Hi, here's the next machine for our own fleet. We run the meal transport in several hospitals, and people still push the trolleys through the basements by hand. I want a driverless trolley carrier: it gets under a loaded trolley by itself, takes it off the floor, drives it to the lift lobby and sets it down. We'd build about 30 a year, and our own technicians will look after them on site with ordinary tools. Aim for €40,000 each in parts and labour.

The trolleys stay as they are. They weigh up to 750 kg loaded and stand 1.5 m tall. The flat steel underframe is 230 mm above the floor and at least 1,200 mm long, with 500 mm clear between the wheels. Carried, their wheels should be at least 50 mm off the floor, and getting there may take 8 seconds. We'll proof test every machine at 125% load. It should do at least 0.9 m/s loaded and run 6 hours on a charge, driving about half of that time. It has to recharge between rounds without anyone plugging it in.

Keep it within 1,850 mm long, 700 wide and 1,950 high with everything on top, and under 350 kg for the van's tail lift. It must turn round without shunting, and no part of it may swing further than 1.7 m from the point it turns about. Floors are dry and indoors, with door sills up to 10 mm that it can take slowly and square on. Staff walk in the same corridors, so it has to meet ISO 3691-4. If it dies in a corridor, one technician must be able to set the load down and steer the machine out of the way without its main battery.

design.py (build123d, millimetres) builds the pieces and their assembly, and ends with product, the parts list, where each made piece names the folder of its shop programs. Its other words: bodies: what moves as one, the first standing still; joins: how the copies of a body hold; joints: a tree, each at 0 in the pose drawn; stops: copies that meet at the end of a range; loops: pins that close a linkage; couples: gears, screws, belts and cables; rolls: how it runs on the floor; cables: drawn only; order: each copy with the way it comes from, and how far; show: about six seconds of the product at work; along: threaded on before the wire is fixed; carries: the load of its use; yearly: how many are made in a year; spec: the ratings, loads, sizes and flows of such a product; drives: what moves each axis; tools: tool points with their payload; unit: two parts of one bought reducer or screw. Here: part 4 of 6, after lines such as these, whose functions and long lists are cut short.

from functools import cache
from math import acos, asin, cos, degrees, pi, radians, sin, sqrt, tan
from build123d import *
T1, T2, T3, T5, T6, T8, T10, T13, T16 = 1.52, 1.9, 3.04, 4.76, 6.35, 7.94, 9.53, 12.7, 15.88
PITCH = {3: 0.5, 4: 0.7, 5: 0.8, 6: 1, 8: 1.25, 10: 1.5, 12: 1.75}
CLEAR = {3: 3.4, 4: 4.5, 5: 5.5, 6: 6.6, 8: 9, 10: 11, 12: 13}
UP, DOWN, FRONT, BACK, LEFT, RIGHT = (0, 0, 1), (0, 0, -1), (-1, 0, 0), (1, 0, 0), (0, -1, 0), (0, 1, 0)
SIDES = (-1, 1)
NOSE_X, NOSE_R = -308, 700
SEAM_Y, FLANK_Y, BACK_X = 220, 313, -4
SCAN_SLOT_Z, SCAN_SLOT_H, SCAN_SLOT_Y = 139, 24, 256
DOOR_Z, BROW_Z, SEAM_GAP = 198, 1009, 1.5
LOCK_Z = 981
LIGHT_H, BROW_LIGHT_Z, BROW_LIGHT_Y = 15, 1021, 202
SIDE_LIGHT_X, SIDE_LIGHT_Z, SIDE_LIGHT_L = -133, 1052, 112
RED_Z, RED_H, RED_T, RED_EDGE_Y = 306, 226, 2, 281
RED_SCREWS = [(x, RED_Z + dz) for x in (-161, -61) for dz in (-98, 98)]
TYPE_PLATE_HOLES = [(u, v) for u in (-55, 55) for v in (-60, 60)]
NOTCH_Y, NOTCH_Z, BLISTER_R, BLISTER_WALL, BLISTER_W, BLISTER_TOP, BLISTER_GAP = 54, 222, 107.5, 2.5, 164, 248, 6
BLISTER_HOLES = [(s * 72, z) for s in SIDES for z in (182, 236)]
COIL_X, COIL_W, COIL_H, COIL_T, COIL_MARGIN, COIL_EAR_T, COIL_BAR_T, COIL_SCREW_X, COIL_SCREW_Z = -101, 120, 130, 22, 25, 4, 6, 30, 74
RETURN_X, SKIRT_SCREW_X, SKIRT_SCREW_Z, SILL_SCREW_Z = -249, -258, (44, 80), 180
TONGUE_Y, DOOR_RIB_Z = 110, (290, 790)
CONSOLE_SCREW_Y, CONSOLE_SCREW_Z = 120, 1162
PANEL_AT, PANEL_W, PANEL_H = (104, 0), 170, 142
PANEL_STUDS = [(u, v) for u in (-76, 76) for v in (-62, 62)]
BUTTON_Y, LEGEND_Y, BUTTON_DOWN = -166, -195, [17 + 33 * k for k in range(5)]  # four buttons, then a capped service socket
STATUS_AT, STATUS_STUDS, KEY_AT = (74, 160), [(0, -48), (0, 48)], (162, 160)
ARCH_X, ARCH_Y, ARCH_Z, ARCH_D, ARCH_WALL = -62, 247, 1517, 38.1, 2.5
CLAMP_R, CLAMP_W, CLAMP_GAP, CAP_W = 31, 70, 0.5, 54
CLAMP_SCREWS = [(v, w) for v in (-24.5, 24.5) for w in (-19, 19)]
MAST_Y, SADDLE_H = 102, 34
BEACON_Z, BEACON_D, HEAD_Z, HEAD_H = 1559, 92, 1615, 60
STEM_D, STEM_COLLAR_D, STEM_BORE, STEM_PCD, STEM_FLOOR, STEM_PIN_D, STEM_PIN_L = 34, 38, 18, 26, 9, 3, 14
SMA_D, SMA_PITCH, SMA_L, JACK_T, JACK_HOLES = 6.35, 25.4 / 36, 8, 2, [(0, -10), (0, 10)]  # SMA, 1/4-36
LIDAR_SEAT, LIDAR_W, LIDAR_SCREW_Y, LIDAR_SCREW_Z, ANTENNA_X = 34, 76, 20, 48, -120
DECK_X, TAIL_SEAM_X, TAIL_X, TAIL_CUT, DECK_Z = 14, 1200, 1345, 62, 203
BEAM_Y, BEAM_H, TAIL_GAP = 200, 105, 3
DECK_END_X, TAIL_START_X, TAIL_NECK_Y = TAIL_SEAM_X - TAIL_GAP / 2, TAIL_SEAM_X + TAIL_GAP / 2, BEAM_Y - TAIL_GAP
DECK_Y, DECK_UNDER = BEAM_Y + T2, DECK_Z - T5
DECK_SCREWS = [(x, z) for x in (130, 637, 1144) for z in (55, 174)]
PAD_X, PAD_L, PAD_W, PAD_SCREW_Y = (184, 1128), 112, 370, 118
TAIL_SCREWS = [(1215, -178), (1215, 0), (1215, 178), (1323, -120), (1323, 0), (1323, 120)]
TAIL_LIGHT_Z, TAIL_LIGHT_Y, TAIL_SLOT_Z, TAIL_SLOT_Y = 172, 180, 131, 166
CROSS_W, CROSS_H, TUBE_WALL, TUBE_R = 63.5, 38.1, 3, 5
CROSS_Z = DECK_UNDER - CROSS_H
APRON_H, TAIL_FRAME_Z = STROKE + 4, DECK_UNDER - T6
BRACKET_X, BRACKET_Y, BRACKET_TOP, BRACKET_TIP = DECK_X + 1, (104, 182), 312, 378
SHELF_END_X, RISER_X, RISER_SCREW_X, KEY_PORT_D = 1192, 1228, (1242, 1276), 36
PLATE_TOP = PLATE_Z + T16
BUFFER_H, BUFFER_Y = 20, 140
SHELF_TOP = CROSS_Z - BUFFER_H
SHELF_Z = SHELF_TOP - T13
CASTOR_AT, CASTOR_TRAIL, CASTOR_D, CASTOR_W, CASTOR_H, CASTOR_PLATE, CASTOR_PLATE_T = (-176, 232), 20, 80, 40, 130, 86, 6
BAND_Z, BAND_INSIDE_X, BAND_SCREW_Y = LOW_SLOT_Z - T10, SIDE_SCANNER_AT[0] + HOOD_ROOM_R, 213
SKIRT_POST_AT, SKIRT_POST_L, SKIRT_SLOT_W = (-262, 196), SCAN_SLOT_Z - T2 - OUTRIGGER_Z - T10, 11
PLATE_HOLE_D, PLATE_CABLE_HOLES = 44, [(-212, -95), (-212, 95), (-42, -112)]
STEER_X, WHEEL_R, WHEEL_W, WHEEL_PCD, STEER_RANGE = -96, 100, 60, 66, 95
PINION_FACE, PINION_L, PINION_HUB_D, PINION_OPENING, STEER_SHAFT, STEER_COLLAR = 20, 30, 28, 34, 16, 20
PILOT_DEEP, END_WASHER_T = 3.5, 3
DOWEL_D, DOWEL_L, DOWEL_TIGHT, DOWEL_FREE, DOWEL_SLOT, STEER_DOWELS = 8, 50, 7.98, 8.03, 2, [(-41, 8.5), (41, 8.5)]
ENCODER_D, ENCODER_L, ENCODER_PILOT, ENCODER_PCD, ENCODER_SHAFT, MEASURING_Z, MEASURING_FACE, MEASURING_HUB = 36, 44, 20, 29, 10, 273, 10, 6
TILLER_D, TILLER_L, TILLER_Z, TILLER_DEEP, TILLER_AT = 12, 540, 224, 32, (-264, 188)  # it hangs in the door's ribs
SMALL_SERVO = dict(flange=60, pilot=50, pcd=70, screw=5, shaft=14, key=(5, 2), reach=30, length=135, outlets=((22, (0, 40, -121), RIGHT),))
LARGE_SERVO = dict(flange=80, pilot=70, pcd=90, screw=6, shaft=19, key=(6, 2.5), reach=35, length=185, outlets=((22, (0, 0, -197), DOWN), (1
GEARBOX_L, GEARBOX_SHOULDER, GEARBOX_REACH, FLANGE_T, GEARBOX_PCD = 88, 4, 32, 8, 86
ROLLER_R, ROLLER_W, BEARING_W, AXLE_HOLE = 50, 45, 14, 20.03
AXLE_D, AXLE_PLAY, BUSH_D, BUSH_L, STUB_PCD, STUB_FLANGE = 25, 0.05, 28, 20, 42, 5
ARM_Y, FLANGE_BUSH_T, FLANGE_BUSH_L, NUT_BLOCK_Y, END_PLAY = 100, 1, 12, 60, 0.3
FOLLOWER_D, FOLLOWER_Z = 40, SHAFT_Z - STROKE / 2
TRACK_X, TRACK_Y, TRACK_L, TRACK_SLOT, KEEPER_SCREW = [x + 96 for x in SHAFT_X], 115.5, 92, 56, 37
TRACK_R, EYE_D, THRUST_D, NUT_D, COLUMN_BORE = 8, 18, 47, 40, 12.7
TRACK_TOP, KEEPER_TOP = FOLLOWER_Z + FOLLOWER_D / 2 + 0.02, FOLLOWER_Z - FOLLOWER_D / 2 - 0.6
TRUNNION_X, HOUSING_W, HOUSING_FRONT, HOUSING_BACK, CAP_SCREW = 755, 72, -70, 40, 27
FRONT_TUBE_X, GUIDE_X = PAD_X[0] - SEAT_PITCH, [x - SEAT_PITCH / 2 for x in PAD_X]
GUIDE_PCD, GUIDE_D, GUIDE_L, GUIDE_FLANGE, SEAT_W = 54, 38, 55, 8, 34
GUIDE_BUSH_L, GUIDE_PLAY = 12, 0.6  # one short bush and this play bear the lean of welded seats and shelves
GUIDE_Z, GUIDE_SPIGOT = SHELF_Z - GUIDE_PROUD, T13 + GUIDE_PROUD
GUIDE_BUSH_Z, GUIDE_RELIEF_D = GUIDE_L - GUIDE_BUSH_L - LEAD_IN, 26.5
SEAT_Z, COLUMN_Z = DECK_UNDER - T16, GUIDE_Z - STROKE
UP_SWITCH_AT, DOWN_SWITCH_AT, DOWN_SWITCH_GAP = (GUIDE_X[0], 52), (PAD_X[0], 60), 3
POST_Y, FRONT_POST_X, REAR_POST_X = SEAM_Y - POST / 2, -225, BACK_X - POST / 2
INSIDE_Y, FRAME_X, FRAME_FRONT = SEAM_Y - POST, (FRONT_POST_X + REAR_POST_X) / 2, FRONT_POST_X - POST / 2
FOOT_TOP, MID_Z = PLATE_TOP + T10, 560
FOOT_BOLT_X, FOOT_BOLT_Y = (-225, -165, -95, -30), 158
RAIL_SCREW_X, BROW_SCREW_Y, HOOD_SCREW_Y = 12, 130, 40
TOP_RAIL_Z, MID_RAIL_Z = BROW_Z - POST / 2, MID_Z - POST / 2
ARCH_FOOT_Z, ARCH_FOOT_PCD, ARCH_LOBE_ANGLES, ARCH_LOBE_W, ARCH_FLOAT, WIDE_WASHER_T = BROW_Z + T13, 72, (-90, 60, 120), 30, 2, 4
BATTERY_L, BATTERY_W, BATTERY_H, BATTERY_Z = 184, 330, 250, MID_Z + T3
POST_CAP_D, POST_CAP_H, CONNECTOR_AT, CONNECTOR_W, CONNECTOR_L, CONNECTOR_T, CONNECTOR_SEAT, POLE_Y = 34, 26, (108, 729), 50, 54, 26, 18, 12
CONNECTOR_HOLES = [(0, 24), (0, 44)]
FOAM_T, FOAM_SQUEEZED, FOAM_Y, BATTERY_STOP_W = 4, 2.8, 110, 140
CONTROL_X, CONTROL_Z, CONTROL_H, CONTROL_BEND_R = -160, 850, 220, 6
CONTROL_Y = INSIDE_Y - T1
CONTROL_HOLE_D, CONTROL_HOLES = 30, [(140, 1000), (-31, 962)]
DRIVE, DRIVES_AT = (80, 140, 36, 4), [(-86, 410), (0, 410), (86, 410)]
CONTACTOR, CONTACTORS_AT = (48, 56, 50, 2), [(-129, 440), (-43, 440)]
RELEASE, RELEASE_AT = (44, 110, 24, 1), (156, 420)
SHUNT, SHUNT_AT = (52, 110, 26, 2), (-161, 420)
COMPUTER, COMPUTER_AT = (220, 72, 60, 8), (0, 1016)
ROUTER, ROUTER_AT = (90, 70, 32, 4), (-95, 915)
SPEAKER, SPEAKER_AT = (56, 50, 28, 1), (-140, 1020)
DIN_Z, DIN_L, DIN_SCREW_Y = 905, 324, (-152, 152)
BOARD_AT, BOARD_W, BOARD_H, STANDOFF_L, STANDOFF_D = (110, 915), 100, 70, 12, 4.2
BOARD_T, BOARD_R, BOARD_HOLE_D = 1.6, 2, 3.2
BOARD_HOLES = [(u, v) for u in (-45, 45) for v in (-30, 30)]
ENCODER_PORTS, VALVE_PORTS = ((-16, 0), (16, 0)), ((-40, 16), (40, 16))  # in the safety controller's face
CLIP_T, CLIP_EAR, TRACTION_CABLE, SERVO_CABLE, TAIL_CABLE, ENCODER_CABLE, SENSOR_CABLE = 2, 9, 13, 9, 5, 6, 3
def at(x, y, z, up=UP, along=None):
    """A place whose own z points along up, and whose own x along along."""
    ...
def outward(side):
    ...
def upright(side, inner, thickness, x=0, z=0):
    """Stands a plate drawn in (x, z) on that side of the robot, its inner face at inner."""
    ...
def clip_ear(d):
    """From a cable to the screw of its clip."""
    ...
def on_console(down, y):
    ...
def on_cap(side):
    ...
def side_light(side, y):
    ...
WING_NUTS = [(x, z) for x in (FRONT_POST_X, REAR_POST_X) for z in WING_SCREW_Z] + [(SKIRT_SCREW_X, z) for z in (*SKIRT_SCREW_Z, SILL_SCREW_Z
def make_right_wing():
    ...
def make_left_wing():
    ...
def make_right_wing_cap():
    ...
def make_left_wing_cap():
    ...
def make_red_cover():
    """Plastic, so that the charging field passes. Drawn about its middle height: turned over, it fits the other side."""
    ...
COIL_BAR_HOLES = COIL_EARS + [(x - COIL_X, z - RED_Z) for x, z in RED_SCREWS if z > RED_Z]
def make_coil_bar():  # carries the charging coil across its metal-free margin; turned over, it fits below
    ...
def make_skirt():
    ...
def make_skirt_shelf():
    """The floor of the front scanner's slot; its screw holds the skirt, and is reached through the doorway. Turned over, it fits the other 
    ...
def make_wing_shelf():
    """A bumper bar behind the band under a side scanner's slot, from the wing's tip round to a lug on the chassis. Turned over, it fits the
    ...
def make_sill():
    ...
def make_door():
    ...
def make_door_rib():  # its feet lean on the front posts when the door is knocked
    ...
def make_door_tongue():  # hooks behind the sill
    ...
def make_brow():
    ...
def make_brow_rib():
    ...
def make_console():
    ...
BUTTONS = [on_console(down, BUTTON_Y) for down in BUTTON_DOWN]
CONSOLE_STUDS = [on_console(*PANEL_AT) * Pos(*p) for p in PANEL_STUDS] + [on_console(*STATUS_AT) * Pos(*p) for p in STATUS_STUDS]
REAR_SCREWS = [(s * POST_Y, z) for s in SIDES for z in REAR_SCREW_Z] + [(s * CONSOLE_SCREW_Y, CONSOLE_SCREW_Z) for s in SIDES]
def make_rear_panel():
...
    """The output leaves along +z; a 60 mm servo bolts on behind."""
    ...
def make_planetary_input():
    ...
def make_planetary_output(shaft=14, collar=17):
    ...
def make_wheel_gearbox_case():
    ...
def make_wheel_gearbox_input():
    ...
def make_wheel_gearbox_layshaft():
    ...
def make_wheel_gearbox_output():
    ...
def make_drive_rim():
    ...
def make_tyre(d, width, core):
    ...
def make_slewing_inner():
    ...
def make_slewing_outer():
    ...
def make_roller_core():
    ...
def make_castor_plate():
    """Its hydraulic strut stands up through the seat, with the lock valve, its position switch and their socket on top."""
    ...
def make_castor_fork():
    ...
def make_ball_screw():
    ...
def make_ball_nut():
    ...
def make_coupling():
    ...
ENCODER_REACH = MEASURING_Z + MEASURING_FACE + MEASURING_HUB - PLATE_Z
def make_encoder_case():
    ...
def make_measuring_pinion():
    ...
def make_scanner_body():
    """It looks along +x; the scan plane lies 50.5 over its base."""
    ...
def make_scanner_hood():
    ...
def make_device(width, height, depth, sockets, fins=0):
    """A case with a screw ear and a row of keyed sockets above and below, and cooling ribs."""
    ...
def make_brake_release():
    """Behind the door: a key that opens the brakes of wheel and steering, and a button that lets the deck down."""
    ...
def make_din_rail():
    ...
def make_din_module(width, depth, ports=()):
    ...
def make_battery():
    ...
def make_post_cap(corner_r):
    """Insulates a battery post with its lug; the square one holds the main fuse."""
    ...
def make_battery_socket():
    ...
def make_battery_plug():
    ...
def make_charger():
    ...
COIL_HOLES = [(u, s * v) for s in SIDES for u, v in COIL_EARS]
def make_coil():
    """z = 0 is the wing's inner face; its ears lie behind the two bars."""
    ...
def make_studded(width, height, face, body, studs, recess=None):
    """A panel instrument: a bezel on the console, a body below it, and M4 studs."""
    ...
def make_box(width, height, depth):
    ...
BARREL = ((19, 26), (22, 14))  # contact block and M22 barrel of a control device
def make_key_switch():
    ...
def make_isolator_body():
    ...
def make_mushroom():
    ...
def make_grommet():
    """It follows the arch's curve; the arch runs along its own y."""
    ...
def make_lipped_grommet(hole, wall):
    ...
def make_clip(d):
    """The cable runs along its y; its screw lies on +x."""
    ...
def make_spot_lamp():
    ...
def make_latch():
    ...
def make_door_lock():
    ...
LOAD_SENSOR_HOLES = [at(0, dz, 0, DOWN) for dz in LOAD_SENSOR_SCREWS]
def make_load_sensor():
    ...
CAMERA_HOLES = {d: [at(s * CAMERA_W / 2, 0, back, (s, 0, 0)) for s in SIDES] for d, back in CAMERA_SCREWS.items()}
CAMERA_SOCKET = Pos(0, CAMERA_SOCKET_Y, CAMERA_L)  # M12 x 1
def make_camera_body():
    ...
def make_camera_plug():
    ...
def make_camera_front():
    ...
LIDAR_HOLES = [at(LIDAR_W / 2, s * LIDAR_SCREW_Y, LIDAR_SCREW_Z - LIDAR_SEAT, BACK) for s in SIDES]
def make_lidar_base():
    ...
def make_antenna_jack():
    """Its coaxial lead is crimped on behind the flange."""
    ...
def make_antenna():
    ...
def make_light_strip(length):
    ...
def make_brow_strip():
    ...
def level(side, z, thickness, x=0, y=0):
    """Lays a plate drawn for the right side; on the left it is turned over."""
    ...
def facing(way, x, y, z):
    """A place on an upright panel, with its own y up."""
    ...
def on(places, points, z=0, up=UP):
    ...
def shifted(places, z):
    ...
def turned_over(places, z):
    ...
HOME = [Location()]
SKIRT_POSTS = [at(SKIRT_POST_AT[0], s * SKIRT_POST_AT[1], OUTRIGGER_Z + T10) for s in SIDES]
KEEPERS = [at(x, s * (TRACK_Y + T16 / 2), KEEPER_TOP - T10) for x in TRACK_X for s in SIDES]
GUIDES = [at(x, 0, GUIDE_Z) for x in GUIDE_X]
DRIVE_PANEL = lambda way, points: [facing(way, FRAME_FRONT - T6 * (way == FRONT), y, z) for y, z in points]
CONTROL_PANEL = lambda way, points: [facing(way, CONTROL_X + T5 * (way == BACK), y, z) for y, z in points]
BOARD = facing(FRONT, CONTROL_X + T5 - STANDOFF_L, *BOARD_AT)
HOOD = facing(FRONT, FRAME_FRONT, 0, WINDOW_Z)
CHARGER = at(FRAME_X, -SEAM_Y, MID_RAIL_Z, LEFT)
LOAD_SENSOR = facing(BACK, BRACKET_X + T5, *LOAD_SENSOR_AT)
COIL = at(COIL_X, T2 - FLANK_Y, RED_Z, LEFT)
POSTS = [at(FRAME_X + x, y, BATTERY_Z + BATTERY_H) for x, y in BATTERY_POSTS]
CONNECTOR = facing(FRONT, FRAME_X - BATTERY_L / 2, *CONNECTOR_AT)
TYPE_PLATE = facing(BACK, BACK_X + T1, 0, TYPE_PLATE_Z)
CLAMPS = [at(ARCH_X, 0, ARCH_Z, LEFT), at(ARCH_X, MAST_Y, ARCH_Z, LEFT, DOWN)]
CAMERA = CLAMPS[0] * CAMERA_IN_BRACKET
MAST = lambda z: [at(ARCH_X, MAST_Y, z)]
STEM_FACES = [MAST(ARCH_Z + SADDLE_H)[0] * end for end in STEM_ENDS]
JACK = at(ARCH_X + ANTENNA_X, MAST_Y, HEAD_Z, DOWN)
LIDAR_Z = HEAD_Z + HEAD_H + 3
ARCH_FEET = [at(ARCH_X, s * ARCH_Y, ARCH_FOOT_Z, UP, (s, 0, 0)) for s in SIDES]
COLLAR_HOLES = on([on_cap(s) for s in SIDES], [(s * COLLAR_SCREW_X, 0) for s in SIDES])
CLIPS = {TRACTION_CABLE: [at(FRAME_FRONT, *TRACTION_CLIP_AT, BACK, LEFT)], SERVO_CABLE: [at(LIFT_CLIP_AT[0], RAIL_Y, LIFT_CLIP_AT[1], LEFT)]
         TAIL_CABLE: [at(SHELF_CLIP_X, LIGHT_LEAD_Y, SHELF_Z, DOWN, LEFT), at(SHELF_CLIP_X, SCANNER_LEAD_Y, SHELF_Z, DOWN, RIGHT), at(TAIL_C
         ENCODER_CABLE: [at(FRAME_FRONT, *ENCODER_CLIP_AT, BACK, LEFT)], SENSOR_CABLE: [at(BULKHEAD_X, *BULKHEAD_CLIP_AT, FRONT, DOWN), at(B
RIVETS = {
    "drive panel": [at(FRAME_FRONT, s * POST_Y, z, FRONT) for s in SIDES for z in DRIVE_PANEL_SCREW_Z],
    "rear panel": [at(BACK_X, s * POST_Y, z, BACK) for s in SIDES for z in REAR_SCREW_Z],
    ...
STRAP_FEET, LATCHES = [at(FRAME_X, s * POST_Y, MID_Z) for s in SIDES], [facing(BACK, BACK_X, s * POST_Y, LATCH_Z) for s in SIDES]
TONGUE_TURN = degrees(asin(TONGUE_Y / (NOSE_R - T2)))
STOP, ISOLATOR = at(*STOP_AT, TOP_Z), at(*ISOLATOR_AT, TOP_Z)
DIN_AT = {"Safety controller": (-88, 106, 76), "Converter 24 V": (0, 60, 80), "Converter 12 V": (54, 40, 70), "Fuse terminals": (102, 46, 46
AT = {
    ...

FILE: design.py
    "Guide housing": GUIDES,
    "Guide bush": shifted(GUIDES, GUIDE_BUSH_Z),
    "Guide washer": on(GUIDES, GUIDE_HOLES, GUIDE_SPIGOT + GUIDE_FLANGE),
    "Guide screw": on(GUIDES, GUIDE_HOLES, GUIDE_SPIGOT + GUIDE_FLANGE + 1.6),
    "Deck buffer": [at(x, s * BUFFER_Y, SHELF_TOP) for x in PAD_X for s in SIDES],
    "Lift switch": [at(*UP_SWITCH_AT, SHELF_Z), at(*DOWN_SWITCH_AT, CROSS_Z - DOWN_SWITCH_GAP, DOWN)],
    "Switch nut": [at(*p, SHELF_TOP) for p in (UP_SWITCH_AT, DOWN_SWITCH_AT)],
    # deck
    "Deck plate": [at(0, 0, DECK_UNDER)],
    "Deck beam": [upright(s, BEAM_Y - T6, T6) for s in SIDES],
    "Deck cross tube": [at(x, 0, CROSS_Z + CROSS_H / 2, LEFT) for x in (*TRACK_X, FRONT_TUBE_X)],
    "Deck apron": [facing(FRONT, DECK_END_X, 0, DECK_UNDER - APRON_H / 2)],
    "Pad cross tube": [at(x, 0, CROSS_Z + CROSS_H / 2, LEFT) for x in PAD_X],
    "Track": [upright(s, TRACK_Y, T16, x, KEEPER_TOP) for x in TRACK_X for s in SIDES],
    "Track keeper": KEEPERS,
    "Keeper screw": on(KEEPERS, [(s * KEEPER_SCREW, 0) for s in SIDES], 0, DOWN),
    "Column seat": [at(x, 0, SEAT_Z) for x in GUIDE_X],
    "Guide column": [at(x, 0, COLUMN_Z) for x in GUIDE_X],
    "Stop plate": [at(x, 0, COLUMN_Z - T10, UP, way) for x, way in zip(GUIDE_X, (BACK, FRONT))],
    "Column screw": [at(x, 0, COLUMN_Z - T10, DOWN) for x in GUIDE_X],
    "Tail frame": [at(0, 0, TAIL_FRAME_Z)],
    "Riser screw": [at(x, y, DECK_UNDER) for x, y in RISER_SCREWS],
    "Left tail skirt": HOME,
    "Right tail skirt": HOME,
    "Tail diffuser": [at(0, 0, TAIL_LIGHT_Z)],
    "Tail light strip": [facing(FRONT, TAIL_X - 8, 0, TAIL_LIGHT_Z + LIGHT_H / 2)],
    "Tail plate": [at(0, 0, DECK_UNDER)],
    "Tail plate screw": [at(x, y, DECK_Z) for x, y in TAIL_SCREWS],
    "Trolley stop": [upright(s, BEAM_Y - 4 - T13, T13, DECK_X + 1, DECK_Z) for s in SIDES],
    "Sensor bracket": [facing(BACK, BRACKET_X, 0, 0)],
    "Load sensor": [LOAD_SENSOR],
    "Load sensor screw": shifted([LOAD_SENSOR * place for place in LOAD_SENSOR_HOLES], T5),
    "Load pad": [at(x, 0, DECK_Z) for x in PAD_X],
    "Pad screw": [at(x, y, DECK_Z + T6) for x, y in PAD_SCREWS],
    "Deck skirt": [upright(s, BEAM_Y, T2) for s in SIDES],
    "Deck skirt screw": [at(x, s * DECK_Y, z, outward(s)) for s in SIDES for x, z in DECK_SCREWS],
    # tower frame
    "Frame foot": [level(s, PLATE_TOP, T10, y=FOOT_BOLT_Y) for s in SIDES],
    "Front post": [at(FRONT_POST_X, s * POST_Y, FOOT_TOP, UP, (s, 0, 0)) for s in SIDES],
    "Rear post": [at(REAR_POST_X, s * POST_Y, FOOT_TOP, UP, (s, 0, 0)) for s in SIDES],
    "Side rail": [facing(BACK, FRAME_X, s * POST_Y, z) for z in (MID_RAIL_Z, TOP_RAIL_Z) for s in SIDES],
    "Cross rail": [at(x, 0, z, LEFT) for z in (MID_RAIL_Z, TOP_RAIL_Z) for x in (FRONT_POST_X, REAR_POST_X)],
    "Battery tray": [at(0, 0, MID_Z)],
    "Arch shelf": [level(s, BROW_Z, T13, ARCH_X, ARCH_Y) for s in SIDES],
    "Lock post": [at(FRAME_FRONT, 0, LOCK_Z, FRONT)],
    "Small rivet nut": [place for places in RIVETS.values() for place in places],
    "Large rivet nut": STRAP_FEET + LATCHES + [at(x, y, DECK_UNDER) for x, y in PAD_SCREWS],
    "Foot screw": [at(x, s * FOOT_BOLT_Y, FOOT_TOP) for s in SIDES for x in FOOT_BOLT_X],
    # electrics
    "Drive panel": [facing(BACK, FRAME_FRONT - T6, 0, 0)],
    "Servo drive": DRIVE_PANEL(FRONT, DRIVES_AT),
    "Contactor": DRIVE_PANEL(BACK, CONTACTORS_AT),
    "Brake release": DRIVE_PANEL(FRONT, [RELEASE_AT]),
    "Dynamic brake": DRIVE_PANEL(FRONT, [SHUNT_AT]),
    "Drive screw": shifted(DRIVE_PANEL(FRONT, DRIVE_EARS) + DRIVE_PANEL(BACK, SWITCHGEAR_EARS), 3),
    "Drive panel screw": shifted(RIVETS["drive panel"], T6),
    "Battery": [at(FRAME_X, 0, BATTERY_Z)],
    "Post cap": POSTS[:1],
    "Main fuse": POSTS[1:],
    "Battery socket": [CONNECTOR],
    "Battery plug": [CONNECTOR],
    "Socket screw": on([CONNECTOR], CONNECTOR_HOLES, CONNECTOR_SEAT),
    "Battery strap": [at(FRAME_X, 0, MID_Z)],
    "Foam pad": [at(FRAME_X, s * FOAM_Y, BATTERY_Z + BATTERY_H + FOAM_SQUEEZED, DOWN) for s in SIDES],
    "Strap screw": shifted(STRAP_FEET, T2),
    "Battery stop": [at(FRAME_FRONT, 0, MID_RAIL_Z)],
    "Battery stop screw": shifted(RIVETS["battery stop"], T3),
    "Charger": [CHARGER],
    "Charger screw": shifted(RIVETS["charger"], 3),
    "Control panel": HOME,
    "Computer": CONTROL_PANEL(BACK, [COMPUTER_AT]),
    "Router": CONTROL_PANEL(FRONT, [ROUTER_AT]),
    "Speaker": CONTROL_PANEL(FRONT, [SPEAKER_AT]),
    "Device screw": shifted(CONTROL_PANEL(FRONT, CONTROL_FRONT_EARS) + CONTROL_PANEL(BACK, CONTROL_REAR_EARS), 3),
    "Top-hat rail": CONTROL_PANEL(BACK, [(0, DIN_Z)]),
    "Rail screw": shifted(CONTROL_PANEL(BACK, [(y, DIN_Z) for y in DIN_SCREW_Y]), 1),
    **{name: CONTROL_PANEL(BACK, [(y, DIN_Z)]) for name, (y, _, _) in DIN_AT.items()},
    "Standoff": [at(CONTROL_X + T5, y, z, FRONT) for y, z in STANDOFFS],
    "Lamp board": [BOARD],
    "Board screw": on([BOARD], BOARD_HOLES, BOARD_T),
    "Panel shim": [upright(s, CONTROL_Y, T1, FRAME_X, TOP_RAIL_Z) for s in SIDES],
    "Control panel screw": shifted(RIVETS["control panel"], T1 + T5),
    "Panel grommet": CONTROL_PANEL(FRONT, CONTROL_HOLES),
    "Plate grommet": [at(x, y, PLATE_TOP) for x, y in PLATE_CABLE_HOLES],
    "Traction cable clip": CLIPS[TRACTION_CABLE],
    "Lift cable clip": CLIPS[SERVO_CABLE],
    "Tail cable clip": CLIPS[TAIL_CABLE],
    "Encoder cable clip": CLIPS[ENCODER_CABLE],
    "Sensor cable clip": CLIPS[SENSOR_CABLE],
    "Clip screw": [place * Pos(clip_ear(d), 0, CLIP_T) for d, places in CLIPS.items() for place in places],
    # tower covers
    "Left wing": HOME,
    "Right wing": HOME,
    "Left wing cap": HOME,
    "Right wing cap": HOME,
    "Wing nut": [at(x, s * (SEAM_Y + T2), z, outward(s)) for s in SIDES for x, z in WING_NUTS],
    "Wing screw": [at(x, s * INSIDE_Y, z, outward(-s)) for s in SIDES for x, z in WING_NUTS[:6]],
    "Side diffuser": [side_light(s, FLANK_Y - T2) for s in SIDES],
    "Side light strip": turned_over([side_light(s, FLANK_Y - T2) for s in SIDES], -2),
    "Charging coil": [COIL],
    "Coil bar": [COIL * Pos(0, 0, -COIL_BAR_T), COIL * at(0, 0, 0, DOWN)],
    "Coil insert": on([COIL], [(u, -s * v) for s in SIDES for u, v in COIL_BAR_HOLES], -COIL_BAR_T, DOWN),
    "Coil screw": on([COIL], COIL_HOLES, -COIL_BAR_T - COIL_EAR_T, DOWN),
    "Cover nut": [at(x, FLANK_Y - T2, z, LEFT) for x, z in RED_SCREWS],
    "Red cover": [level(s, RED_Z, 0) for s in SIDES],
    "Red cover screw": [at(x, s * (FLANK_Y + RED_T), z, outward(s)) for s in SIDES for x, z in RED_SCREWS],
    "Skirt": HOME,
    "Skirt shelf": [level(s, SCAN_SLOT_Z - T2, T2) for s in SIDES],
    "Wing shelf": [level(s, BAND_Z, T10) for s in SIDES],
    "Band screw": [at(BACK_X, s * BAND_SCREW_Y, BAND_Z + T10 / 2, BACK) for s in SIDES],
    "Skirt shelf screw": shifted(SKIRT_POSTS, SKIRT_POST_L + T2),
    "Sill": HOME,
    "Skirt screw": [at(x, s * (SEAM_Y - T2 * (z == SILL_SCREW_Z)), z, outward(-s)) for s in SIDES for x, z in WING_NUTS[6:]],
    "Lamp hood": [HOOD],
    "Spot lamp": shifted([HOOD], 4),
    "Spot lens": [HOOD * Pos(0, 0, 4) * Rot(12, 0, 0) * Pos(0, 0, 40)],
    "Lamp nut": turned_over([HOOD], 0),
    "Hood screw": shifted(RIVETS["hood"], 4),
    "Door": HOME,
    "Door rib": [at(0, 0, z) for z in DOOR_RIB_Z],
    "Tiller grommet": [at(*TILLER_AT, z + T3) for z in DOOR_RIB_Z],
    "Tiller": [at(*TILLER_AT, DOOR_RIB_Z[1] + T3 + 2)],
    "Door tongue": [Pos(NOSE_X + NOSE_R, 0) * Rot(0, 0, s * TONGUE_TURN) * at(-sqrt((NOSE_R - T2) ** 2 - 15 ** 2), 0, DOOR_Z - SEAM_GAP, BACK, UP) for s in SIDES],
    "Door lock": [at(NOSE_X, 0, LOCK_Z, FRONT)],
    "Rear panel": [facing(BACK, BACK_X, 0, 0)],
    "Rear panel screw": [at(BACK_X + T1, y, z, BACK) for y, z in REAR_SCREWS],
    "Latch": shifted(LATCHES, T1),
    "Hanger screw": RIVETS["hangers"],
    "Type plate": [TYPE_PLATE],
    "Type plate screw": on([TYPE_PLATE], TYPE_PLATE_HOLES, T1),
    "Type plate nut": on([TYPE_PLATE], TYPE_PLATE_HOLES, -T1, DOWN),
    "Gearbox blister": HOME,
    "Blister screw": [at(BACK_X + T1 + BLISTER_WALL, y, z, BACK) for y, z in BLISTER_HOLES],
    "Blister nut": [at(BACK_X, y, z, FRONT) for y, z in BLISTER_HOLES],
    # console
    "Console": HOME,
    "Brow": HOME,
    "Brow rib": [at(0, 0, BROW_Z)],
    "Brow screw": [at(FRONT_POST_X, s * BROW_SCREW_Y, BROW_Z - TUBE_WALL, DOWN) for s in SIDES],
    "Brow diffuser": [at(0, 0, BROW_LIGHT_Z)],
    "Brow light strip": [at(0, 0, BROW_LIGHT_Z + 2.5)],
    "Console nut": [at(BACK_X - T2, s * CONSOLE_SCREW_Y, CONSOLE_SCREW_Z, FRONT) for s in SIDES],
    "Touch panel": [on_console(*PANEL_AT)],
    "Touch screen": [on_console(*PANEL_AT) * Pos(0, 2, 4)],
    "Status display": [on_console(*STATUS_AT)],
    "Status window": [on_console(*STATUS_AT) * Pos(0, 2, 2)],
    "Stud nut": turned_over(CONSOLE_STUDS, -T2),
    "Start button": BUTTONS[1:2],
    "Reset button": BUTTONS[2:3],
    "Mode button": BUTTONS[::3],
    "Service socket": BUTTONS[4:],
    "Legend plate": [on_console(down, LEGEND_Y) for down in BUTTON_DOWN[:4]],
    "Key switch": [on_console(*KEY_AT)],
    "Stop button base": [STOP],
    "Stop button head": shifted([STOP], 16),
    "Ring nut": turned_over([*BUTTONS, on_console(*KEY_AT), STOP], -T2) + [ISOLATOR],
    "Disconnect knob": shifted([ISOLATOR], 15 - T2),
    "Disconnect switch": shifted([ISOLATOR], -T2),
    # arch and head
    "Arch": [at(ARCH_X, 0, 0)],
    "Grommet": [Pos(ARCH_X, 0) * place for place in ARCH_HOLES],
    "Arch collar": [on_cap(s) * Rot(0, 0, 90 - 90 * s) for s in SIDES],
    "Collar nut": turned_over(COLLAR_HOLES, -T2),
    "Collar screw": shifted(COLLAR_HOLES, T2),
    "Arch foot": ARCH_FEET,
    "Arch washer": on(ARCH_FEET, ARCH_FOOT_HOLES, T6),
    "Arch screw": on(ARCH_FEET, ARCH_FOOT_HOLES, T6 + WIDE_WASHER_T),
    "Camera bracket": CLAMPS[:1],
    "Mast saddle": MAST(ARCH_Z),
    "Clamp cap": CLAMPS,
    "Clamp insert": [place * insert for place in CLAMPS for insert in BRACKET_INSERTS],
    "Cheek insert": [CLAMPS[0] * insert for insert in CHEEK_INSERTS],
    "Camera cheek": [upright(s, CLAMP_W / 2, T3, ARCH_X, ARCH_Z) for s in SIDES],
    "Cheek screw": shifted([CLAMPS[0] * insert for insert in CHEEK_INSERTS], T3),
    "Clamp screw": [place * at(8, v, w, BACK) for place in CLAMPS for v, w in CLAMP_SCREWS],
    "Camera body": [CAMERA],
    "Camera front": [CAMERA],
    "Camera plug": [CAMERA * CAMERA_SOCKET],
    "Camera pivot screw": shifted([CAMERA * place for place in CAMERA_HOLES[6]], T3),
    "Camera lock screw": shifted([CAMERA * place for place in CAMERA_HOLES[4]], T3),
    "Stem pin": on(STEM_FACES, STEM_PINS, -STEM_PIN_L / 2),
    "Stem screw": on(STEM_FACES, STEM_SCREWS, STEM_FLOOR),
    "Mast stem": MAST(ARCH_Z + SADDLE_H),
    "Beacon base": MAST(BEACON_Z),
    "Beacon lens": MAST(BEACON_Z + 10),
    "Head": MAST(HEAD_Z),
    "Lidar base": MAST(HEAD_Z + LIDAR_SEAT),
    "Lidar window": MAST(LIDAR_Z),
    "Lidar cap": MAST(LIDAR_Z + 48),
    "Lidar screw": shifted([MAST(HEAD_Z + LIDAR_SEAT)[0] * place for place in LIDAR_HOLES], 12),
    "Antenna insert": on([JACK], JACK_HOLES),
    "Antenna jack": [JACK],
    "Jack screw": on([JACK], JACK_HOLES, JACK_T),
    "Antenna": shifted([JACK], JACK_T),
}

SCREWS = {
    "Slewing screw": ("ISO4762", 6, 25), "Wheel screw": ("ISO4762", 8, 22), "Ring gear screw": ("ISO4762", 6, 65), "Traction motor screw": ("ISO4762", 6, 20),
    "Steering plate screw": ("ISO4762", 8, 50), "Servo screw": ("ISO4762", 5, 18), "Pinion screw": ("ISO7380", 5, 16), "Roller screw": ("ISO7380", 8, 16),
    "Axle screw": ("ISO7380", 6, 14), "Castor screw": ("ISO4762", 8, 20), "Tray screw": ("ISO4762", 6, 22), "Front scanner screw": ("ISO4762", 5, 12),
    "Side scanner screw": ("ISO4762", 5, 16), "Tail scanner screw": ("ISO10642", 5, 12), "Bridge screw": ("ISO7380", 8, 20), "Cap screw": ("ISO4762", 6, 16),
    "Nut screw": ("ISO4762", 6, 20), "Guide screw": ("ISO4762", 6, 20), "Keeper screw": ("ISO4762", 6, 20), "Column screw": ("ISO4762", 12, 160),
    "Tail plate screw": ("ISO10642", 5, 10), "Pad screw": ("ISO10642", 6, 25), "Deck skirt screw": ("ISO7380", 5, 8), "Foot screw": ("ISO4762", 10, 25),
    "Drive screw": ("ISO4762", 4, 8), "Drive panel screw": ("ISO4762", 5, 20), "Strap screw": ("ISO4762", 6, 16), "Charger screw": ("ISO4762", 5, 16),
    "Device screw": ("ISO4762", 4, 8), "Rail screw": ("ISO7380", 4, 6), "Board screw": ("ISO4762", 3, 6), "Control panel screw": ("ISO4762", 5, 18),
    "Wing screw": ("ISO4762", 5, 45), "Red cover screw": ("ISO7380", 4, 10), "Skirt screw": ("ISO4762", 5, 8), "Hood screw": ("ISO7380", 5, 16),
    "Rear panel screw": ("ISO7380", 5, 12), "Load sensor screw": ("ISO7380", 4, 12), "Brow screw": ("ISO4762", 5, 10), "Collar screw": ("ISO7380", 4, 6),
    "Arch screw": ("ISO4762", 8, 22), "Clamp screw": ("ISO4762", 4, 16), "Camera pivot screw": ("ISO7380", 6, 12), "Camera lock screw": ("ISO7380", 4, 10),
    "Lidar screw": ("ISO7380", 4, 20), "Cheek screw": ("ISO7380", 4, 8), "Steering gearbox screw": ("ISO10642", 5, 20), "Steering stop screw": ("ISO4762", 10, 16),
    "Guard screw": ("ISO4762", 5, 12), "Trunnion screw": ("ISO10642", 5, 12), "Battery stop screw": ("ISO4762", 5, 16), "Clip screw": ("ISO7380", 4, 8),
    "Encoder screw": ("ISO4762", 3, 25), "Riser screw": ("ISO10642", 5, 16), "Socket screw": ("ISO4762", 4, 25), "Coil screw": ("ISO7380", 4, 10),
    "Hanger screw": ("ISO4762", 5, 12), "Type plate screw": ("ISO7380", 4, 8), "Stem screw": ("ISO4762", 4, 16), "Jack screw": ("ISO4762", 3, 8),
    "Band screw": ("ISO4762", 5, 16), "Skirt shelf screw": ("ISO7380", 5, 12), "Drive plate screw": ("ISO4762", 10, 30), "Blister screw": ("ISO7380", 4, 8),
}


def placed(name, piece=None):
    return [place * (make_screw(*SCREWS[name]) if piece is None else piece) for place in AT[name]]


if __name__ == "__main__":
    assembly = Compound(children=[
        *placed("Floor pan", make_floor_pan()),  # Floor pan
        *placed("Chassis rail", make_chassis_rail()),  # Chassis rail
        *placed("Bulkhead", make_bulkhead()),  # Bulkhead
        *placed("Cable duct", make_cable_duct()),  # Cable duct
        *placed("Front shelf", make_front_shelf()),  # Front shelf
        *placed("Rear shelf", make_rear_shelf()),  # Rear shelf
        *placed("Bogie lug", make_bogie_lug()),  # Bogie lug
        *placed("Outrigger", make_outrigger()),  # Outrigger
        *placed("Castor seat", make_castor_seat()),  # Castor seat

        *placed("Rail flange", make_rail_flange()),  # Rail flange
        *placed("Band lug", make_band_lug()),  # Band lug
        *placed("Skirt post", make_skirt_post()),  # Skirt post
        *placed("Jack pad", make_jack_pad()),  # Jack pad
        *placed("Rail plug", make_round(-T10 - 1.5, (KEY_PORT_D + 1.5, 1.5), (KEY_PORT_D, T10), (KEY_PORT_D + 6, 1.5))),  # Rail plug
        *placed("Drive plate", make_drive_plate()),  # Drive plate
        *placed("Drive plate washer", make_ring(10.5, 20, 2)),  # Drive plate washer
        *placed("Drive plate screw"),  # Drive plate screw
        *placed("Slewing outer ring", make_slewing_outer()),  # Slewing outer ring
        *placed("Slewing inner ring", make_slewing_inner()),  # Slewing inner ring
        *placed("Slewing screw"),  # Slewing screw
        *placed("Wheel gearbox case", make_wheel_gearbox_case()),  # Wheel gearbox case
        *placed("Wheel gearbox input", make_wheel_gearbox_input()),  # Wheel gearbox input
        *placed("Wheel gearbox layshaft", make_wheel_gearbox_layshaft()),  # Wheel gearbox layshaft
        *placed("Wheel gearbox output", make_wheel_gearbox_output()),  # Wheel gearbox output
        *placed("Drive rim", make_drive_rim()),  # Drive rim
        *placed("Drive tyre", make_tyre(2 * WHEEL_R, WHEEL_W, 2 * WHEEL_R - 30)),  # Drive tyre
        *placed("Wheel screw"),  # Wheel screw
        *placed("Ring gear", make_ring_gear()),  # Ring gear
        *placed("Ring gear screw"),  # Ring gear screw
        *placed("Steering stop screw"),  # Steering stop screw
        *placed("Gear guard", make_gear_guard()),  # Gear guard
        *placed("Guard screw"),  # Guard screw
        *placed("Traction stator", make_servo_stator(**LARGE_SERVO)),  # Traction stator
        *placed("Traction rotor", make_servo_rotor(**LARGE_SERVO)),  # Traction rotor
        *placed("Traction motor screw"),  # Traction motor screw
        *placed("Steering spacer", make_steering_spacer()),  # Steering spacer
        *placed("Steering plate", make_steering_plate()),  # Steering plate
        *placed("Steering plate screw"),  # Steering plate screw
        *placed("Steering gearbox case", make_planetary_case(62, SMALL_SERVO["pcd"], 5, STEER_COLLAR)),  # Steering gearbox case
        *placed("Steering gearbox input", make_planetary_input()),  # Steering gearbox input
        *placed("Steering gearbox output", make_planetary_output(STEER_SHAFT, STEER_COLLAR)),  # Steering gearbox output
        *placed("Steering stator", make_servo_stator(**SMALL_SERVO)),  # Steering stator
        *placed("Steering rotor", make_servo_rotor(**SMALL_SERVO)),  # Steering rotor
        *placed("Steering gearbox screw"),  # Steering gearbox screw
        *placed("Servo screw"),  # Servo screw
        *placed("Pinion", make_pinion()),  # Pinion
        *placed("Pinion washer", make_ring(5.5, PINION_HUB_D, END_WASHER_T)),  # Pinion washer
        *placed("Pinion screw"),  # Pinion screw
        *placed("Steering dowel", make_round(0, (DOWEL_D - 1.6, 0.8, DOWEL_D), (DOWEL_D, DOWEL_L - 1.6), (DOWEL_D, 0.8, DOWEL_D - 1.6))),  # Steering dowel
        *placed("Encoder case", make_encoder_case()),  # Encoder case
        *placed("Encoder shaft", make_round(-19.9, (ENCODER_SHAFT, 7.9), (14, 4), (ENCODER_SHAFT, 8 + ENCODER_REACH))),  # Encoder shaft
        *placed("Encoder screw"),  # Encoder screw
        *placed("Measuring pinion", make_measuring_pinion()),  # Measuring pinion
        *placed("Bogie hub", make_bogie_hub()),  # Bogie hub
        *placed("Bogie bush", make_ring(AXLE_D, BUSH_D, BUSH_L)),  # Bogie bush
        *placed("Bogie plate", make_bogie_plate()),  # Bogie plate
        *placed("Roller axle", make_roller_axle()),  # Roller axle
        *placed("Roller core", make_roller_core()),  # Roller core
        *placed("Roller tyre", make_tyre(2 * ROLLER_R, ROLLER_W, 74)),  # Roller tyre
        *placed("Roller inner ring", make_ring(20, 28.6, BEARING_W)),  # Roller inner ring
        *placed("Roller outer ring", make_ring(28.7, 47, BEARING_W)),  # Roller outer ring
        *placed("Roller spacer", make_roller_spacer()),  # Roller spacer
        *placed("Roller shim", make_ring(20.1, 28, 1)),  # Roller shim
        *placed("End disc", make_end_disc()),  # End disc
        *placed("Roller screw"),  # Roller screw
        *placed("Bogie pin", make_bogie_pin()),  # Bogie pin
        *placed("Stub axle", make_stub_axle()),  # Stub axle
        *placed("Axle screw"),  # Axle screw
        *placed("Castor plate", make_castor_plate()),  # Castor plate
        *placed("Castor fork", make_castor_fork()),  # Castor fork
        *placed("Castor wheel", make_round(-CASTOR_W / 2, (CASTOR_D - 6, 3, CASTOR_D), (CASTOR_D, CASTOR_W - 6), (CASTOR_D, 3, CASTOR_D - 6), hole=12.1)),  # Castor wheel
        *placed("Castor screw"),  # Castor screw
        *placed("Scanner body", make_scanner_body()),  # Scanner body
        *placed("Scanner hood", make_scanner_hood()),  # Scanner hood
        *placed("Scanner tray", make_scanner_tray()),  # Scanner tray
        *placed("Levelling shim", make_levelling_shim()),  # Levelling shim
        *placed("Tray screw"),  # Tray screw
        *placed("Front scanner screw"),  # Front scanner screw
        *placed("Side scanner screw"),  # Side scanner screw
        *placed("Tail scanner screw"),  # Tail scanner screw
        *placed("Cross tube", make_cross_tube()),  # Cross tube
        *placed("Tube bush", make_ring(AXLE_D, BUSH_D, BUSH_L)),  # Tube bush
        *placed("Crank arm", make_crank_arm()),  # Crank arm
        *placed("Tie lever", make_tie_lever()),  # Tie lever
        *placed("Cam follower", make_round(-36.5, (18, 36.5), (28, 0.8), (FOLLOWER_D, 20))),  # Cam follower
        *placed("Follower spacer", make_follower_spacer()),  # Follower spacer
        *placed("Follower nut", make_nut(18, 27, 9)),  # Follower nut
        *placed("Tie rod", make_tie_rod()),  # Tie rod
        *placed("Rod bush", make_round(-FLANGE_BUSH_T, (24, FLANGE_BUSH_T), (EYE_D, FLANGE_BUSH_L - FLANGE_BUSH_T), hole=16)),  # Rod bush
        *placed("Lever bush", make_round(-FLANGE_BUSH_T, (24, FLANGE_BUSH_T), (EYE_D, FLANGE_BUSH_L - FLANGE_BUSH_T), hole=16)),  # Lever bush
        *placed("Thrust washer", make_ring(16.2, 30, 1.5)),  # Thrust washer
        *placed("Short shoulder screw", make_shoulder_screw(16)),  # Short shoulder screw
        *placed("Long shoulder screw", make_shoulder_screw(50)),  # Long shoulder screw
        *placed("Actuator bridge", make_actuator_bridge()),  # Actuator bridge
        *placed("Trunnion lug", make_trunnion_lug()),  # Trunnion lug
        *placed("Bridge shim", make_bridge_shim()),  # Bridge shim
        *placed("Bridge screw"),  # Bridge screw
        *placed("Trunnion bush", make_round(-FLANGE_BUSH_T, (24, FLANGE_BUSH_T), (EYE_D, FLANGE_BUSH_L - FLANGE_BUSH_T), hole=16)),  # Trunnion bush
        *placed("Trunnion pin", make_trunnion_pin()),  # Trunnion pin
        *placed("Trunnion screw"),  # Trunnion screw
        *placed("Screw housing", make_screw_housing()),  # Screw housing
        *placed("Bearing cap", make_bearing_cap()),  # Bearing cap
        *placed("Cap screw"),  # Cap screw
        *placed("Thrust inner ring", make_ring(20, 32, BEARING_W)),  # Thrust inner ring
        *placed("Thrust outer ring", make_ring(32.1, 47, BEARING_W)),  # Thrust outer ring
        *placed("Lock nut", make_ring(20, 32, 6)),  # Lock nut
        *placed("Ball screw", make_ball_screw()),  # Ball screw
        *placed("Ball nut", make_ball_nut()),  # Ball nut
        *placed("Nut block", make_nut_block()),  # Nut block
        *placed("Nut screw"),  # Nut screw
        *placed("Coupling", make_coupling()),  # Coupling
        *placed("Lift gearbox case", make_planetary_case(HOUSING_W, GEARBOX_PCD, CLEAR[5])),  # Lift gearbox case
        *placed("Lift gearbox input", make_planetary_input()),  # Lift gearbox input
        *placed("Lift gearbox output", make_planetary_output()),  # Lift gearbox output
        *placed("Lift stator", make_servo_stator(**SMALL_SERVO)),  # Lift stator
        *placed("Lift rotor", make_servo_rotor(**SMALL_SERVO)),  # Lift rotor
        *placed("Guide housing", make_guide_housing()),  # Guide housing
        *placed("Guide bush", make_ring(AXLE_D, BUSH_D, GUIDE_BUSH_L)),  # Guide bush
        *placed("Guide washer", make_ring(6.4, 12, 1.6)),  # Guide washer
        *placed("Guide screw"),  # Guide screw
        *placed("Deck buffer", make_round(-12, (6, 12), (25, BUFFER_H))),  # Deck buffer
        *placed("Lift switch", make_round(0, (12, 40), (9, 6))),  # Lift switch
        *placed("Switch nut", make_nut(12, 17, 4)),  # Switch nut
        *placed("Deck plate", make_deck_plate()),  # Deck plate
        *placed("Deck beam", make_deck_beam()),  # Deck beam
        *placed("Deck cross tube", make_deck_cross_tube()),  # Deck cross tube
        *placed("Deck apron", make_deck_apron()),  # Deck apron
        *placed("Pad cross tube", make_pad_cross_tube()),  # Pad cross tube
        *placed("Track", make_track()),  # Track
        *placed("Track keeper", make_track_keeper()),  # Track keeper
        *placed("Keeper screw"),  # Keeper screw
        *placed("Column seat", make_column_seat()),  # Column seat
        *placed("Guide column", make_guide_column()),  # Guide column
        *placed("Stop plate", make_stop_plate()),  # Stop plate
        *placed("Column screw"),  # Column screw
        *placed("Tail frame", make_tail_frame()),  # Tail frame
        *placed("Riser screw"),  # Riser screw
        *placed("Left tail skirt", make_left_tail_skirt()),  # Left tail skirt
        *placed("Right tail skirt", make_right_tail_skirt()),  # Right tail skirt
        *placed("Tail diffuser", make_tail_diffuser()),  # Tail diffuser
        *placed("Tail light strip", make_light_strip(260)),  # Tail light strip
        *placed("Tail plate", make_tail_plate()),  # Tail plate
        *placed("Tail plate screw"),  # Tail plate screw
        *placed("Trolley stop", make_trolley_stop()),  # Trolley stop
        *placed("Sensor bracket", make_sensor_bracket()),  # Sensor bracket
        *placed("Load pad", make_load_pad()),  # Load pad
        *placed("Pad screw"),  # Pad screw
        *placed("Deck skirt", make_deck_skirt()),  # Deck skirt
        *placed("Deck skirt screw"),  # Deck skirt screw
        *placed("Frame foot", make_frame_foot()),  # Frame foot
        *placed("Front post", make_front_post()),  # Front post
        *placed("Rear post", make_rear_post()),  # Rear post
        *placed("Side rail", make_side_rail()),  # Side rail
        *placed("Cross rail", make_cross_rail()),  # Cross rail
        *placed("Battery tray", make_battery_tray()),  # Battery tray
        *placed("Arch shelf", make_arch_shelf()),  # Arch shelf
        *placed("Lock post", make_lock_post()),  # Lock post
        *placed("Small rivet nut", make_rivet_nut(5)),  # Small rivet nut
        *placed("Large rivet nut", make_rivet_nut(6)),  # Large rivet nut
        *placed("Foot screw"),  # Foot screw
        *placed("Drive panel", make_drive_panel()),  # Drive panel
        *placed("Servo drive", make_device(*DRIVE, fins=7)),  # Servo drive
        *placed("Contactor", make_device(*CONTACTOR)),  # Contactor
        *placed("Brake release", make_brake_release()),  # Brake release
        *placed("Dynamic brake", make_device(*SHUNT, 5)),  # Dynamic brake
        *placed("Drive screw"),  # Drive screw
        *placed("Drive panel screw"),  # Drive panel screw
        *placed("Battery", make_battery()),  # Battery
        *placed("Post cap", make_post_cap(16)),  # Post cap
        *placed("Main fuse", make_post_cap(4)),  # Main fuse
        *placed("Battery socket", make_battery_socket()),  # Battery socket
        *placed("Battery plug", make_battery_plug()),  # Battery plug
        *placed("Socket screw"),  # Socket screw
        *placed("Battery strap", make_battery_strap()),  # Battery strap
        *placed("Foam pad", make_box(50, 30, FOAM_T)),  # Foam pad
        *placed("Strap screw"),  # Strap screw
        *placed("Battery stop", make_battery_stop()),  # Battery stop
        *placed("Battery stop screw"),  # Battery stop screw
        *placed("Charger", make_charger()),  # Charger
        *placed("Charger screw"),  # Charger screw
        *placed("Control panel", make_control_panel()),  # Control panel
        *placed("Computer", make_device(*COMPUTER, fins=20)),  # Computer
        *placed("Router", make_device(*ROUTER)),  # Router
        *placed("Speaker", make_device(*SPEAKER, fins=6)),  # Speaker
        *placed("Device screw"),  # Device screw
        *placed("Top-hat rail", make_din_rail()),  # Top-hat rail
        *placed("Rail screw"),  # Rail screw
        *placed("Safety controller", make_din_module(*DIN_AT["Safety controller"][1:], ENCODER_PORTS + VALVE_PORTS)),  # Safety controller
        *placed("Converter 24 V", make_din_module(*DIN_AT["Converter 24 V"][1:])),  # Converter 24 V
        *placed("Converter 12 V", make_din_module(*DIN_AT["Converter 12 V"][1:])),  # Converter 12 V
        *placed("Fuse terminals", make_din_module(*DIN_AT["Fuse terminals"][1:])),  # Fuse terminals
        *placed("Charge fuse", make_din_module(*DIN_AT["Charge fuse"][1:])),  # Charge fuse
        *placed("Standoff", make_ring(3, STANDOFF_D, STANDOFF_L)),  # Standoff
        *placed("Lamp board", make_lamp_board()),  # Lamp board
        *placed("Board screw"),  # Board screw
        *placed("Panel shim", make_panel_shim()),  # Panel shim
        *placed("Control panel screw"),  # Control panel screw
        *placed("Panel grommet", make_lipped_grommet(CONTROL_HOLE_D, T5)),  # Panel grommet
        *placed("Plate grommet", make_lipped_grommet(PLATE_HOLE_D, T16)),  # Plate grommet
        *placed("Traction cable clip", make_clip(TRACTION_CABLE)),  # Traction cable clip
        *placed("Lift cable clip", make_clip(SERVO_CABLE)),  # Lift cable clip
        *placed("Tail cable clip", make_clip(TAIL_CABLE)),  # Tail cable clip
        *placed("Encoder cable clip", make_clip(ENCODER_CABLE)),  # Encoder cable clip
        *placed("Sensor cable clip", make_clip(SENSOR_CABLE)),  # Sensor cable clip
        *placed("Clip screw"),  # Clip screw
        *placed("Left wing", make_left_wing()),  # Left wing
        *placed("Right wing", make_right_wing()),  # Right wing
        *placed("Left wing cap", make_left_wing_cap()),  # Left wing cap
        *placed("Right wing cap", make_right_wing_cap()),  # Right wing cap
        *placed("Wing nut", make_round(-0.9, (6.4, 0.9), (8.7, 2), hole=5)),  # Wing nut
        *placed("Wing screw"),  # Wing screw
        *placed("Side diffuser", make_side_diffuser()),  # Side diffuser
        *placed("Side light strip", make_light_strip(SIDE_LIGHT_L - 10)),  # Side light strip
        *placed("Charging coil", make_coil()),  # Charging coil
        *placed("Coil bar", make_coil_bar()),  # Coil bar
        *placed("Coil insert", make_round(-6, (5, 6), hole=4)),  # Coil insert
        *placed("Coil screw"),  # Coil screw
        *placed("Cover nut", make_round(-0.9, (5.4, 0.9), (7.9, 2), hole=4)),  # Cover nut
        *placed("Red cover", make_red_cover()),  # Red cover
        *placed("Red cover screw"),  # Red cover screw
        *placed("Skirt", make_skirt()),  # Skirt
        *placed("Skirt shelf", make_skirt_shelf()),  # Skirt shelf
        *placed("Wing shelf", make_wing_shelf()),  # Wing shelf
        *placed("Band screw"),  # Band screw
        *placed("Skirt shelf screw"),  # Skirt shelf screw
        *placed("Sill", make_sill()),  # Sill
        *placed("Skirt screw"),  # Skirt screw
        *placed("Lamp hood", make_lamp_hood()),  # Lamp hood
        *placed("Spot lamp", make_spot_lamp()),  # Spot lamp
        *placed("Spot lens", make_round(0, (60, 2), (60, 3, 44))),  # Spot lens
        *placed("Lamp nut", make_nut(8, 13, 6.8)),  # Lamp nut
        *placed("Hood screw"),  # Hood screw
        *placed("Door", make_door()),  # Door
        *placed("Door rib", make_door_rib()),  # Door rib
        *placed("Tiller grommet", make_lipped_grommet(TILLER_D + 4, T3)),  # Tiller grommet
        *placed("Tiller", make_round(-TILLER_L, (TILLER_D - 2, 1, TILLER_D), (TILLER_D, TILLER_L - 1), (18, 10))),  # Tiller
        *placed("Door tongue", make_door_tongue()),  # Door tongue
        *placed("Door lock", make_door_lock()),  # Door lock
        *placed("Rear panel", make_rear_panel()),  # Rear panel
        *placed("Rear panel screw"),  # Rear panel screw
        *placed("Latch", make_latch()),  # Latch
        *placed("Hanger screw"),  # Hanger screw
        *placed("Type plate", make_type_plate()),  # Type plate
        *placed("Type plate screw"),  # Type plate screw
        *placed("Type plate nut", make_nut(4, 7, 3.2)),  # Type plate nut
        *placed("Gearbox blister", make_gearbox_blister()),  # Gearbox blister
        *placed("Blister screw"),  # Blister screw
        *placed("Blister nut", make_nut(4, 7, 3.2)),  # Blister nut
        *placed("Load sensor", make_load_sensor()),  # Load sensor
        *placed("Load sensor screw"),  # Load sensor screw
        *placed("Console", make_console()),  # Console
        *placed("Brow", make_brow()),  # Brow
        *placed("Brow rib", make_brow_rib()),  # Brow rib
        *placed("Brow screw"),  # Brow screw
        *placed("Brow diffuser", make_brow_diffuser()),  # Brow diffuser
        *placed("Brow light strip", make_brow_strip()),  # Brow light strip
        *placed("Console nut", make_round(-0.9, (6.4, 0.9), (8.7, 2), hole=5)),  # Console nut
        *placed("Touch panel", make_studded(PANEL_W, PANEL_H, 5, (140, 112, 30), tuple(PANEL_STUDS), (122, 88))),  # Touch panel
        *placed("Touch screen", make_box(122, 88, 1)),  # Touch screen
        *placed("Status display", make_studded(40, 112, 3, (30, 80, 18), tuple(STATUS_STUDS), (28, 86))),  # Status display
        *placed("Status window", make_box(28, 86, 1)),  # Status window
        *placed("Stud nut", make_nut(4, 7, 3.2)),  # Stud nut
        *placed("Start button", make_round(-40, *BARREL, (29, 4), (22, 3))),  # Start button
        *placed("Reset button", make_round(-40, *BARREL, (29, 4), (22, 3))),  # Reset button
        *placed("Mode button", make_round(-40, *BARREL, (29, 4), (22, 3))),  # Mode button
        *placed("Service socket", make_round(-40, *BARREL, (27, 2), (27, 1.5, 22))),  # Service socket
        *placed("Legend plate", make_box(20, 28, 1.5)),  # Legend plate
        *placed("Key switch", make_key_switch()),  # Key switch
        *placed("Stop button base", make_round(-40, *BARREL, (30, 12), (26, 4))),  # Stop button base
        *placed("Stop button head", make_round(0, (26, 4, 30), (30, 16), (30, 4, 22))),  # Stop button head
        *placed("Ring nut", make_ring(22, 28, 6)),  # Ring nut
        *placed("Disconnect knob", make_mushroom()),  # Disconnect knob
        *placed("Disconnect switch", make_isolator_body()),  # Disconnect switch
        *placed("Arch", make_arch()),  # Arch
        *placed("Grommet", make_grommet()),  # Grommet
        *placed("Arch collar", make_arch_collar()),  # Arch collar
        *placed("Collar nut", make_round(-0.9, (5.4, 0.9), (7.9, 2), hole=4)),  # Collar nut
        *placed("Collar screw"),  # Collar screw
        *placed("Arch foot", make_arch_foot()),  # Arch foot
        *placed("Arch washer", make_ring(8.4, 23, WIDE_WASHER_T)),  # Arch washer
        *placed("Arch screw"),  # Arch screw
        *placed("Camera bracket", make_camera_bracket()),  # Camera bracket
        *placed("Mast saddle", make_mast_saddle()),  # Mast saddle
        *placed("Clamp cap", make_clamp_cap()),  # Clamp cap
        *placed("Clamp insert", make_round(-6, (5, 6), hole=4)),  # Clamp insert
        *placed("Cheek insert", make_round(-6, (5, 6), hole=4)),  # Cheek insert
        *placed("Camera cheek", make_camera_cheek()),  # Camera cheek
        *placed("Cheek screw"),  # Cheek screw
        *placed("Clamp screw"),  # Clamp screw
        *placed("Camera body", make_camera_body()),  # Camera body
        *placed("Camera front", make_camera_front()),  # Camera front
        *placed("Camera plug", make_camera_plug()),  # Camera plug
        *placed("Camera pivot screw"),  # Camera pivot screw
        *placed("Camera lock screw"),  # Camera lock screw
        *placed("Stem pin", make_ring(1.8, STEM_PIN_D, STEM_PIN_L)),  # Stem pin
        *placed("Stem screw"),  # Stem screw
        *placed("Mast stem", make_mast_stem()),  # Mast stem
        *placed("Beacon base", make_round(0, (52, 6), (BEACON_D, 4), hole=STEM_D + 0.3)),  # Beacon base
        *placed("Beacon lens", make_ring(STEM_D + 0.3, BEACON_D, HEAD_Z - BEACON_Z - 10.3)),  # Beacon lens
        *placed("Head", make_head()),  # Head
        *placed("Lidar base", make_lidar_base()),  # Lidar base
        *placed("Lidar window", make_round(0, (62, 48))),  # Lidar window
        *placed("Lidar cap", make_round(0, (76, 3), (76, 3, 64))),  # Lidar cap
        *placed("Lidar screw"),  # Lidar screw
        *placed("Antenna insert", make_round(-6, (4, 6), hole=3)),  # Antenna insert
        *placed("Antenna jack", make_antenna_jack()),  # Antenna jack
        *placed("Jack screw"),  # Jack screw
        *placed("Antenna", make_antenna()),  # Antenna
    ])


# ================================================================ the product
def every(*names):
    return [f"{name}-{k + 1}" for name in names for k in range(len(AT[name]))]


def some(name, *numbers):
    return [f"{name}-{k}" for k in numbers]


def share(k, parts, *names):
    """Of each name's copies, cut into equal parts, the k-th part (from 0)."""
    return [copy for name in names for copy in every(name)[k * len(AT[name]) // parts:(k + 1) * len(AT[name]) // parts]]


def place_of(copy):
    name, _, number = copy.rpartition("-")
    return AT[name][int(number) - 1]


def thread(d, place, top, bottom, male=False, pitch=None):
    return {"male": male, "d": d, "pitch": pitch or PITCH[d], "from": tuple((place * Pos(0, 0, top)).position), "to": tuple((place * Pos(0, 0, bottom)).position)}


def inside(d, depth, places, pitch=None):
    return [thread(d, place, 0, -depth, pitch=pitch) for place in places]


def stud(d, top, bottom, pitch=None, places=HOME):
    return [thread(d, place, top, bottom, True, pitch) for place in places]


S235, S355, DC01, C45, FREE_CUTTING, GEAR_STEEL = "mild steel S235", "structural steel S355", "steel DC01", "steel C45", "free-cutting steel 11SMnPb30", "alloy steel 42CrMo4"
COVER, FRAME, ZINC, BLACKENED, BLACK, GREEN = "#232928 paint", "#3a3d40 paint", "zinc steel", "blackened steel", "#17191a plastic", "#5cf5b4 plastic"
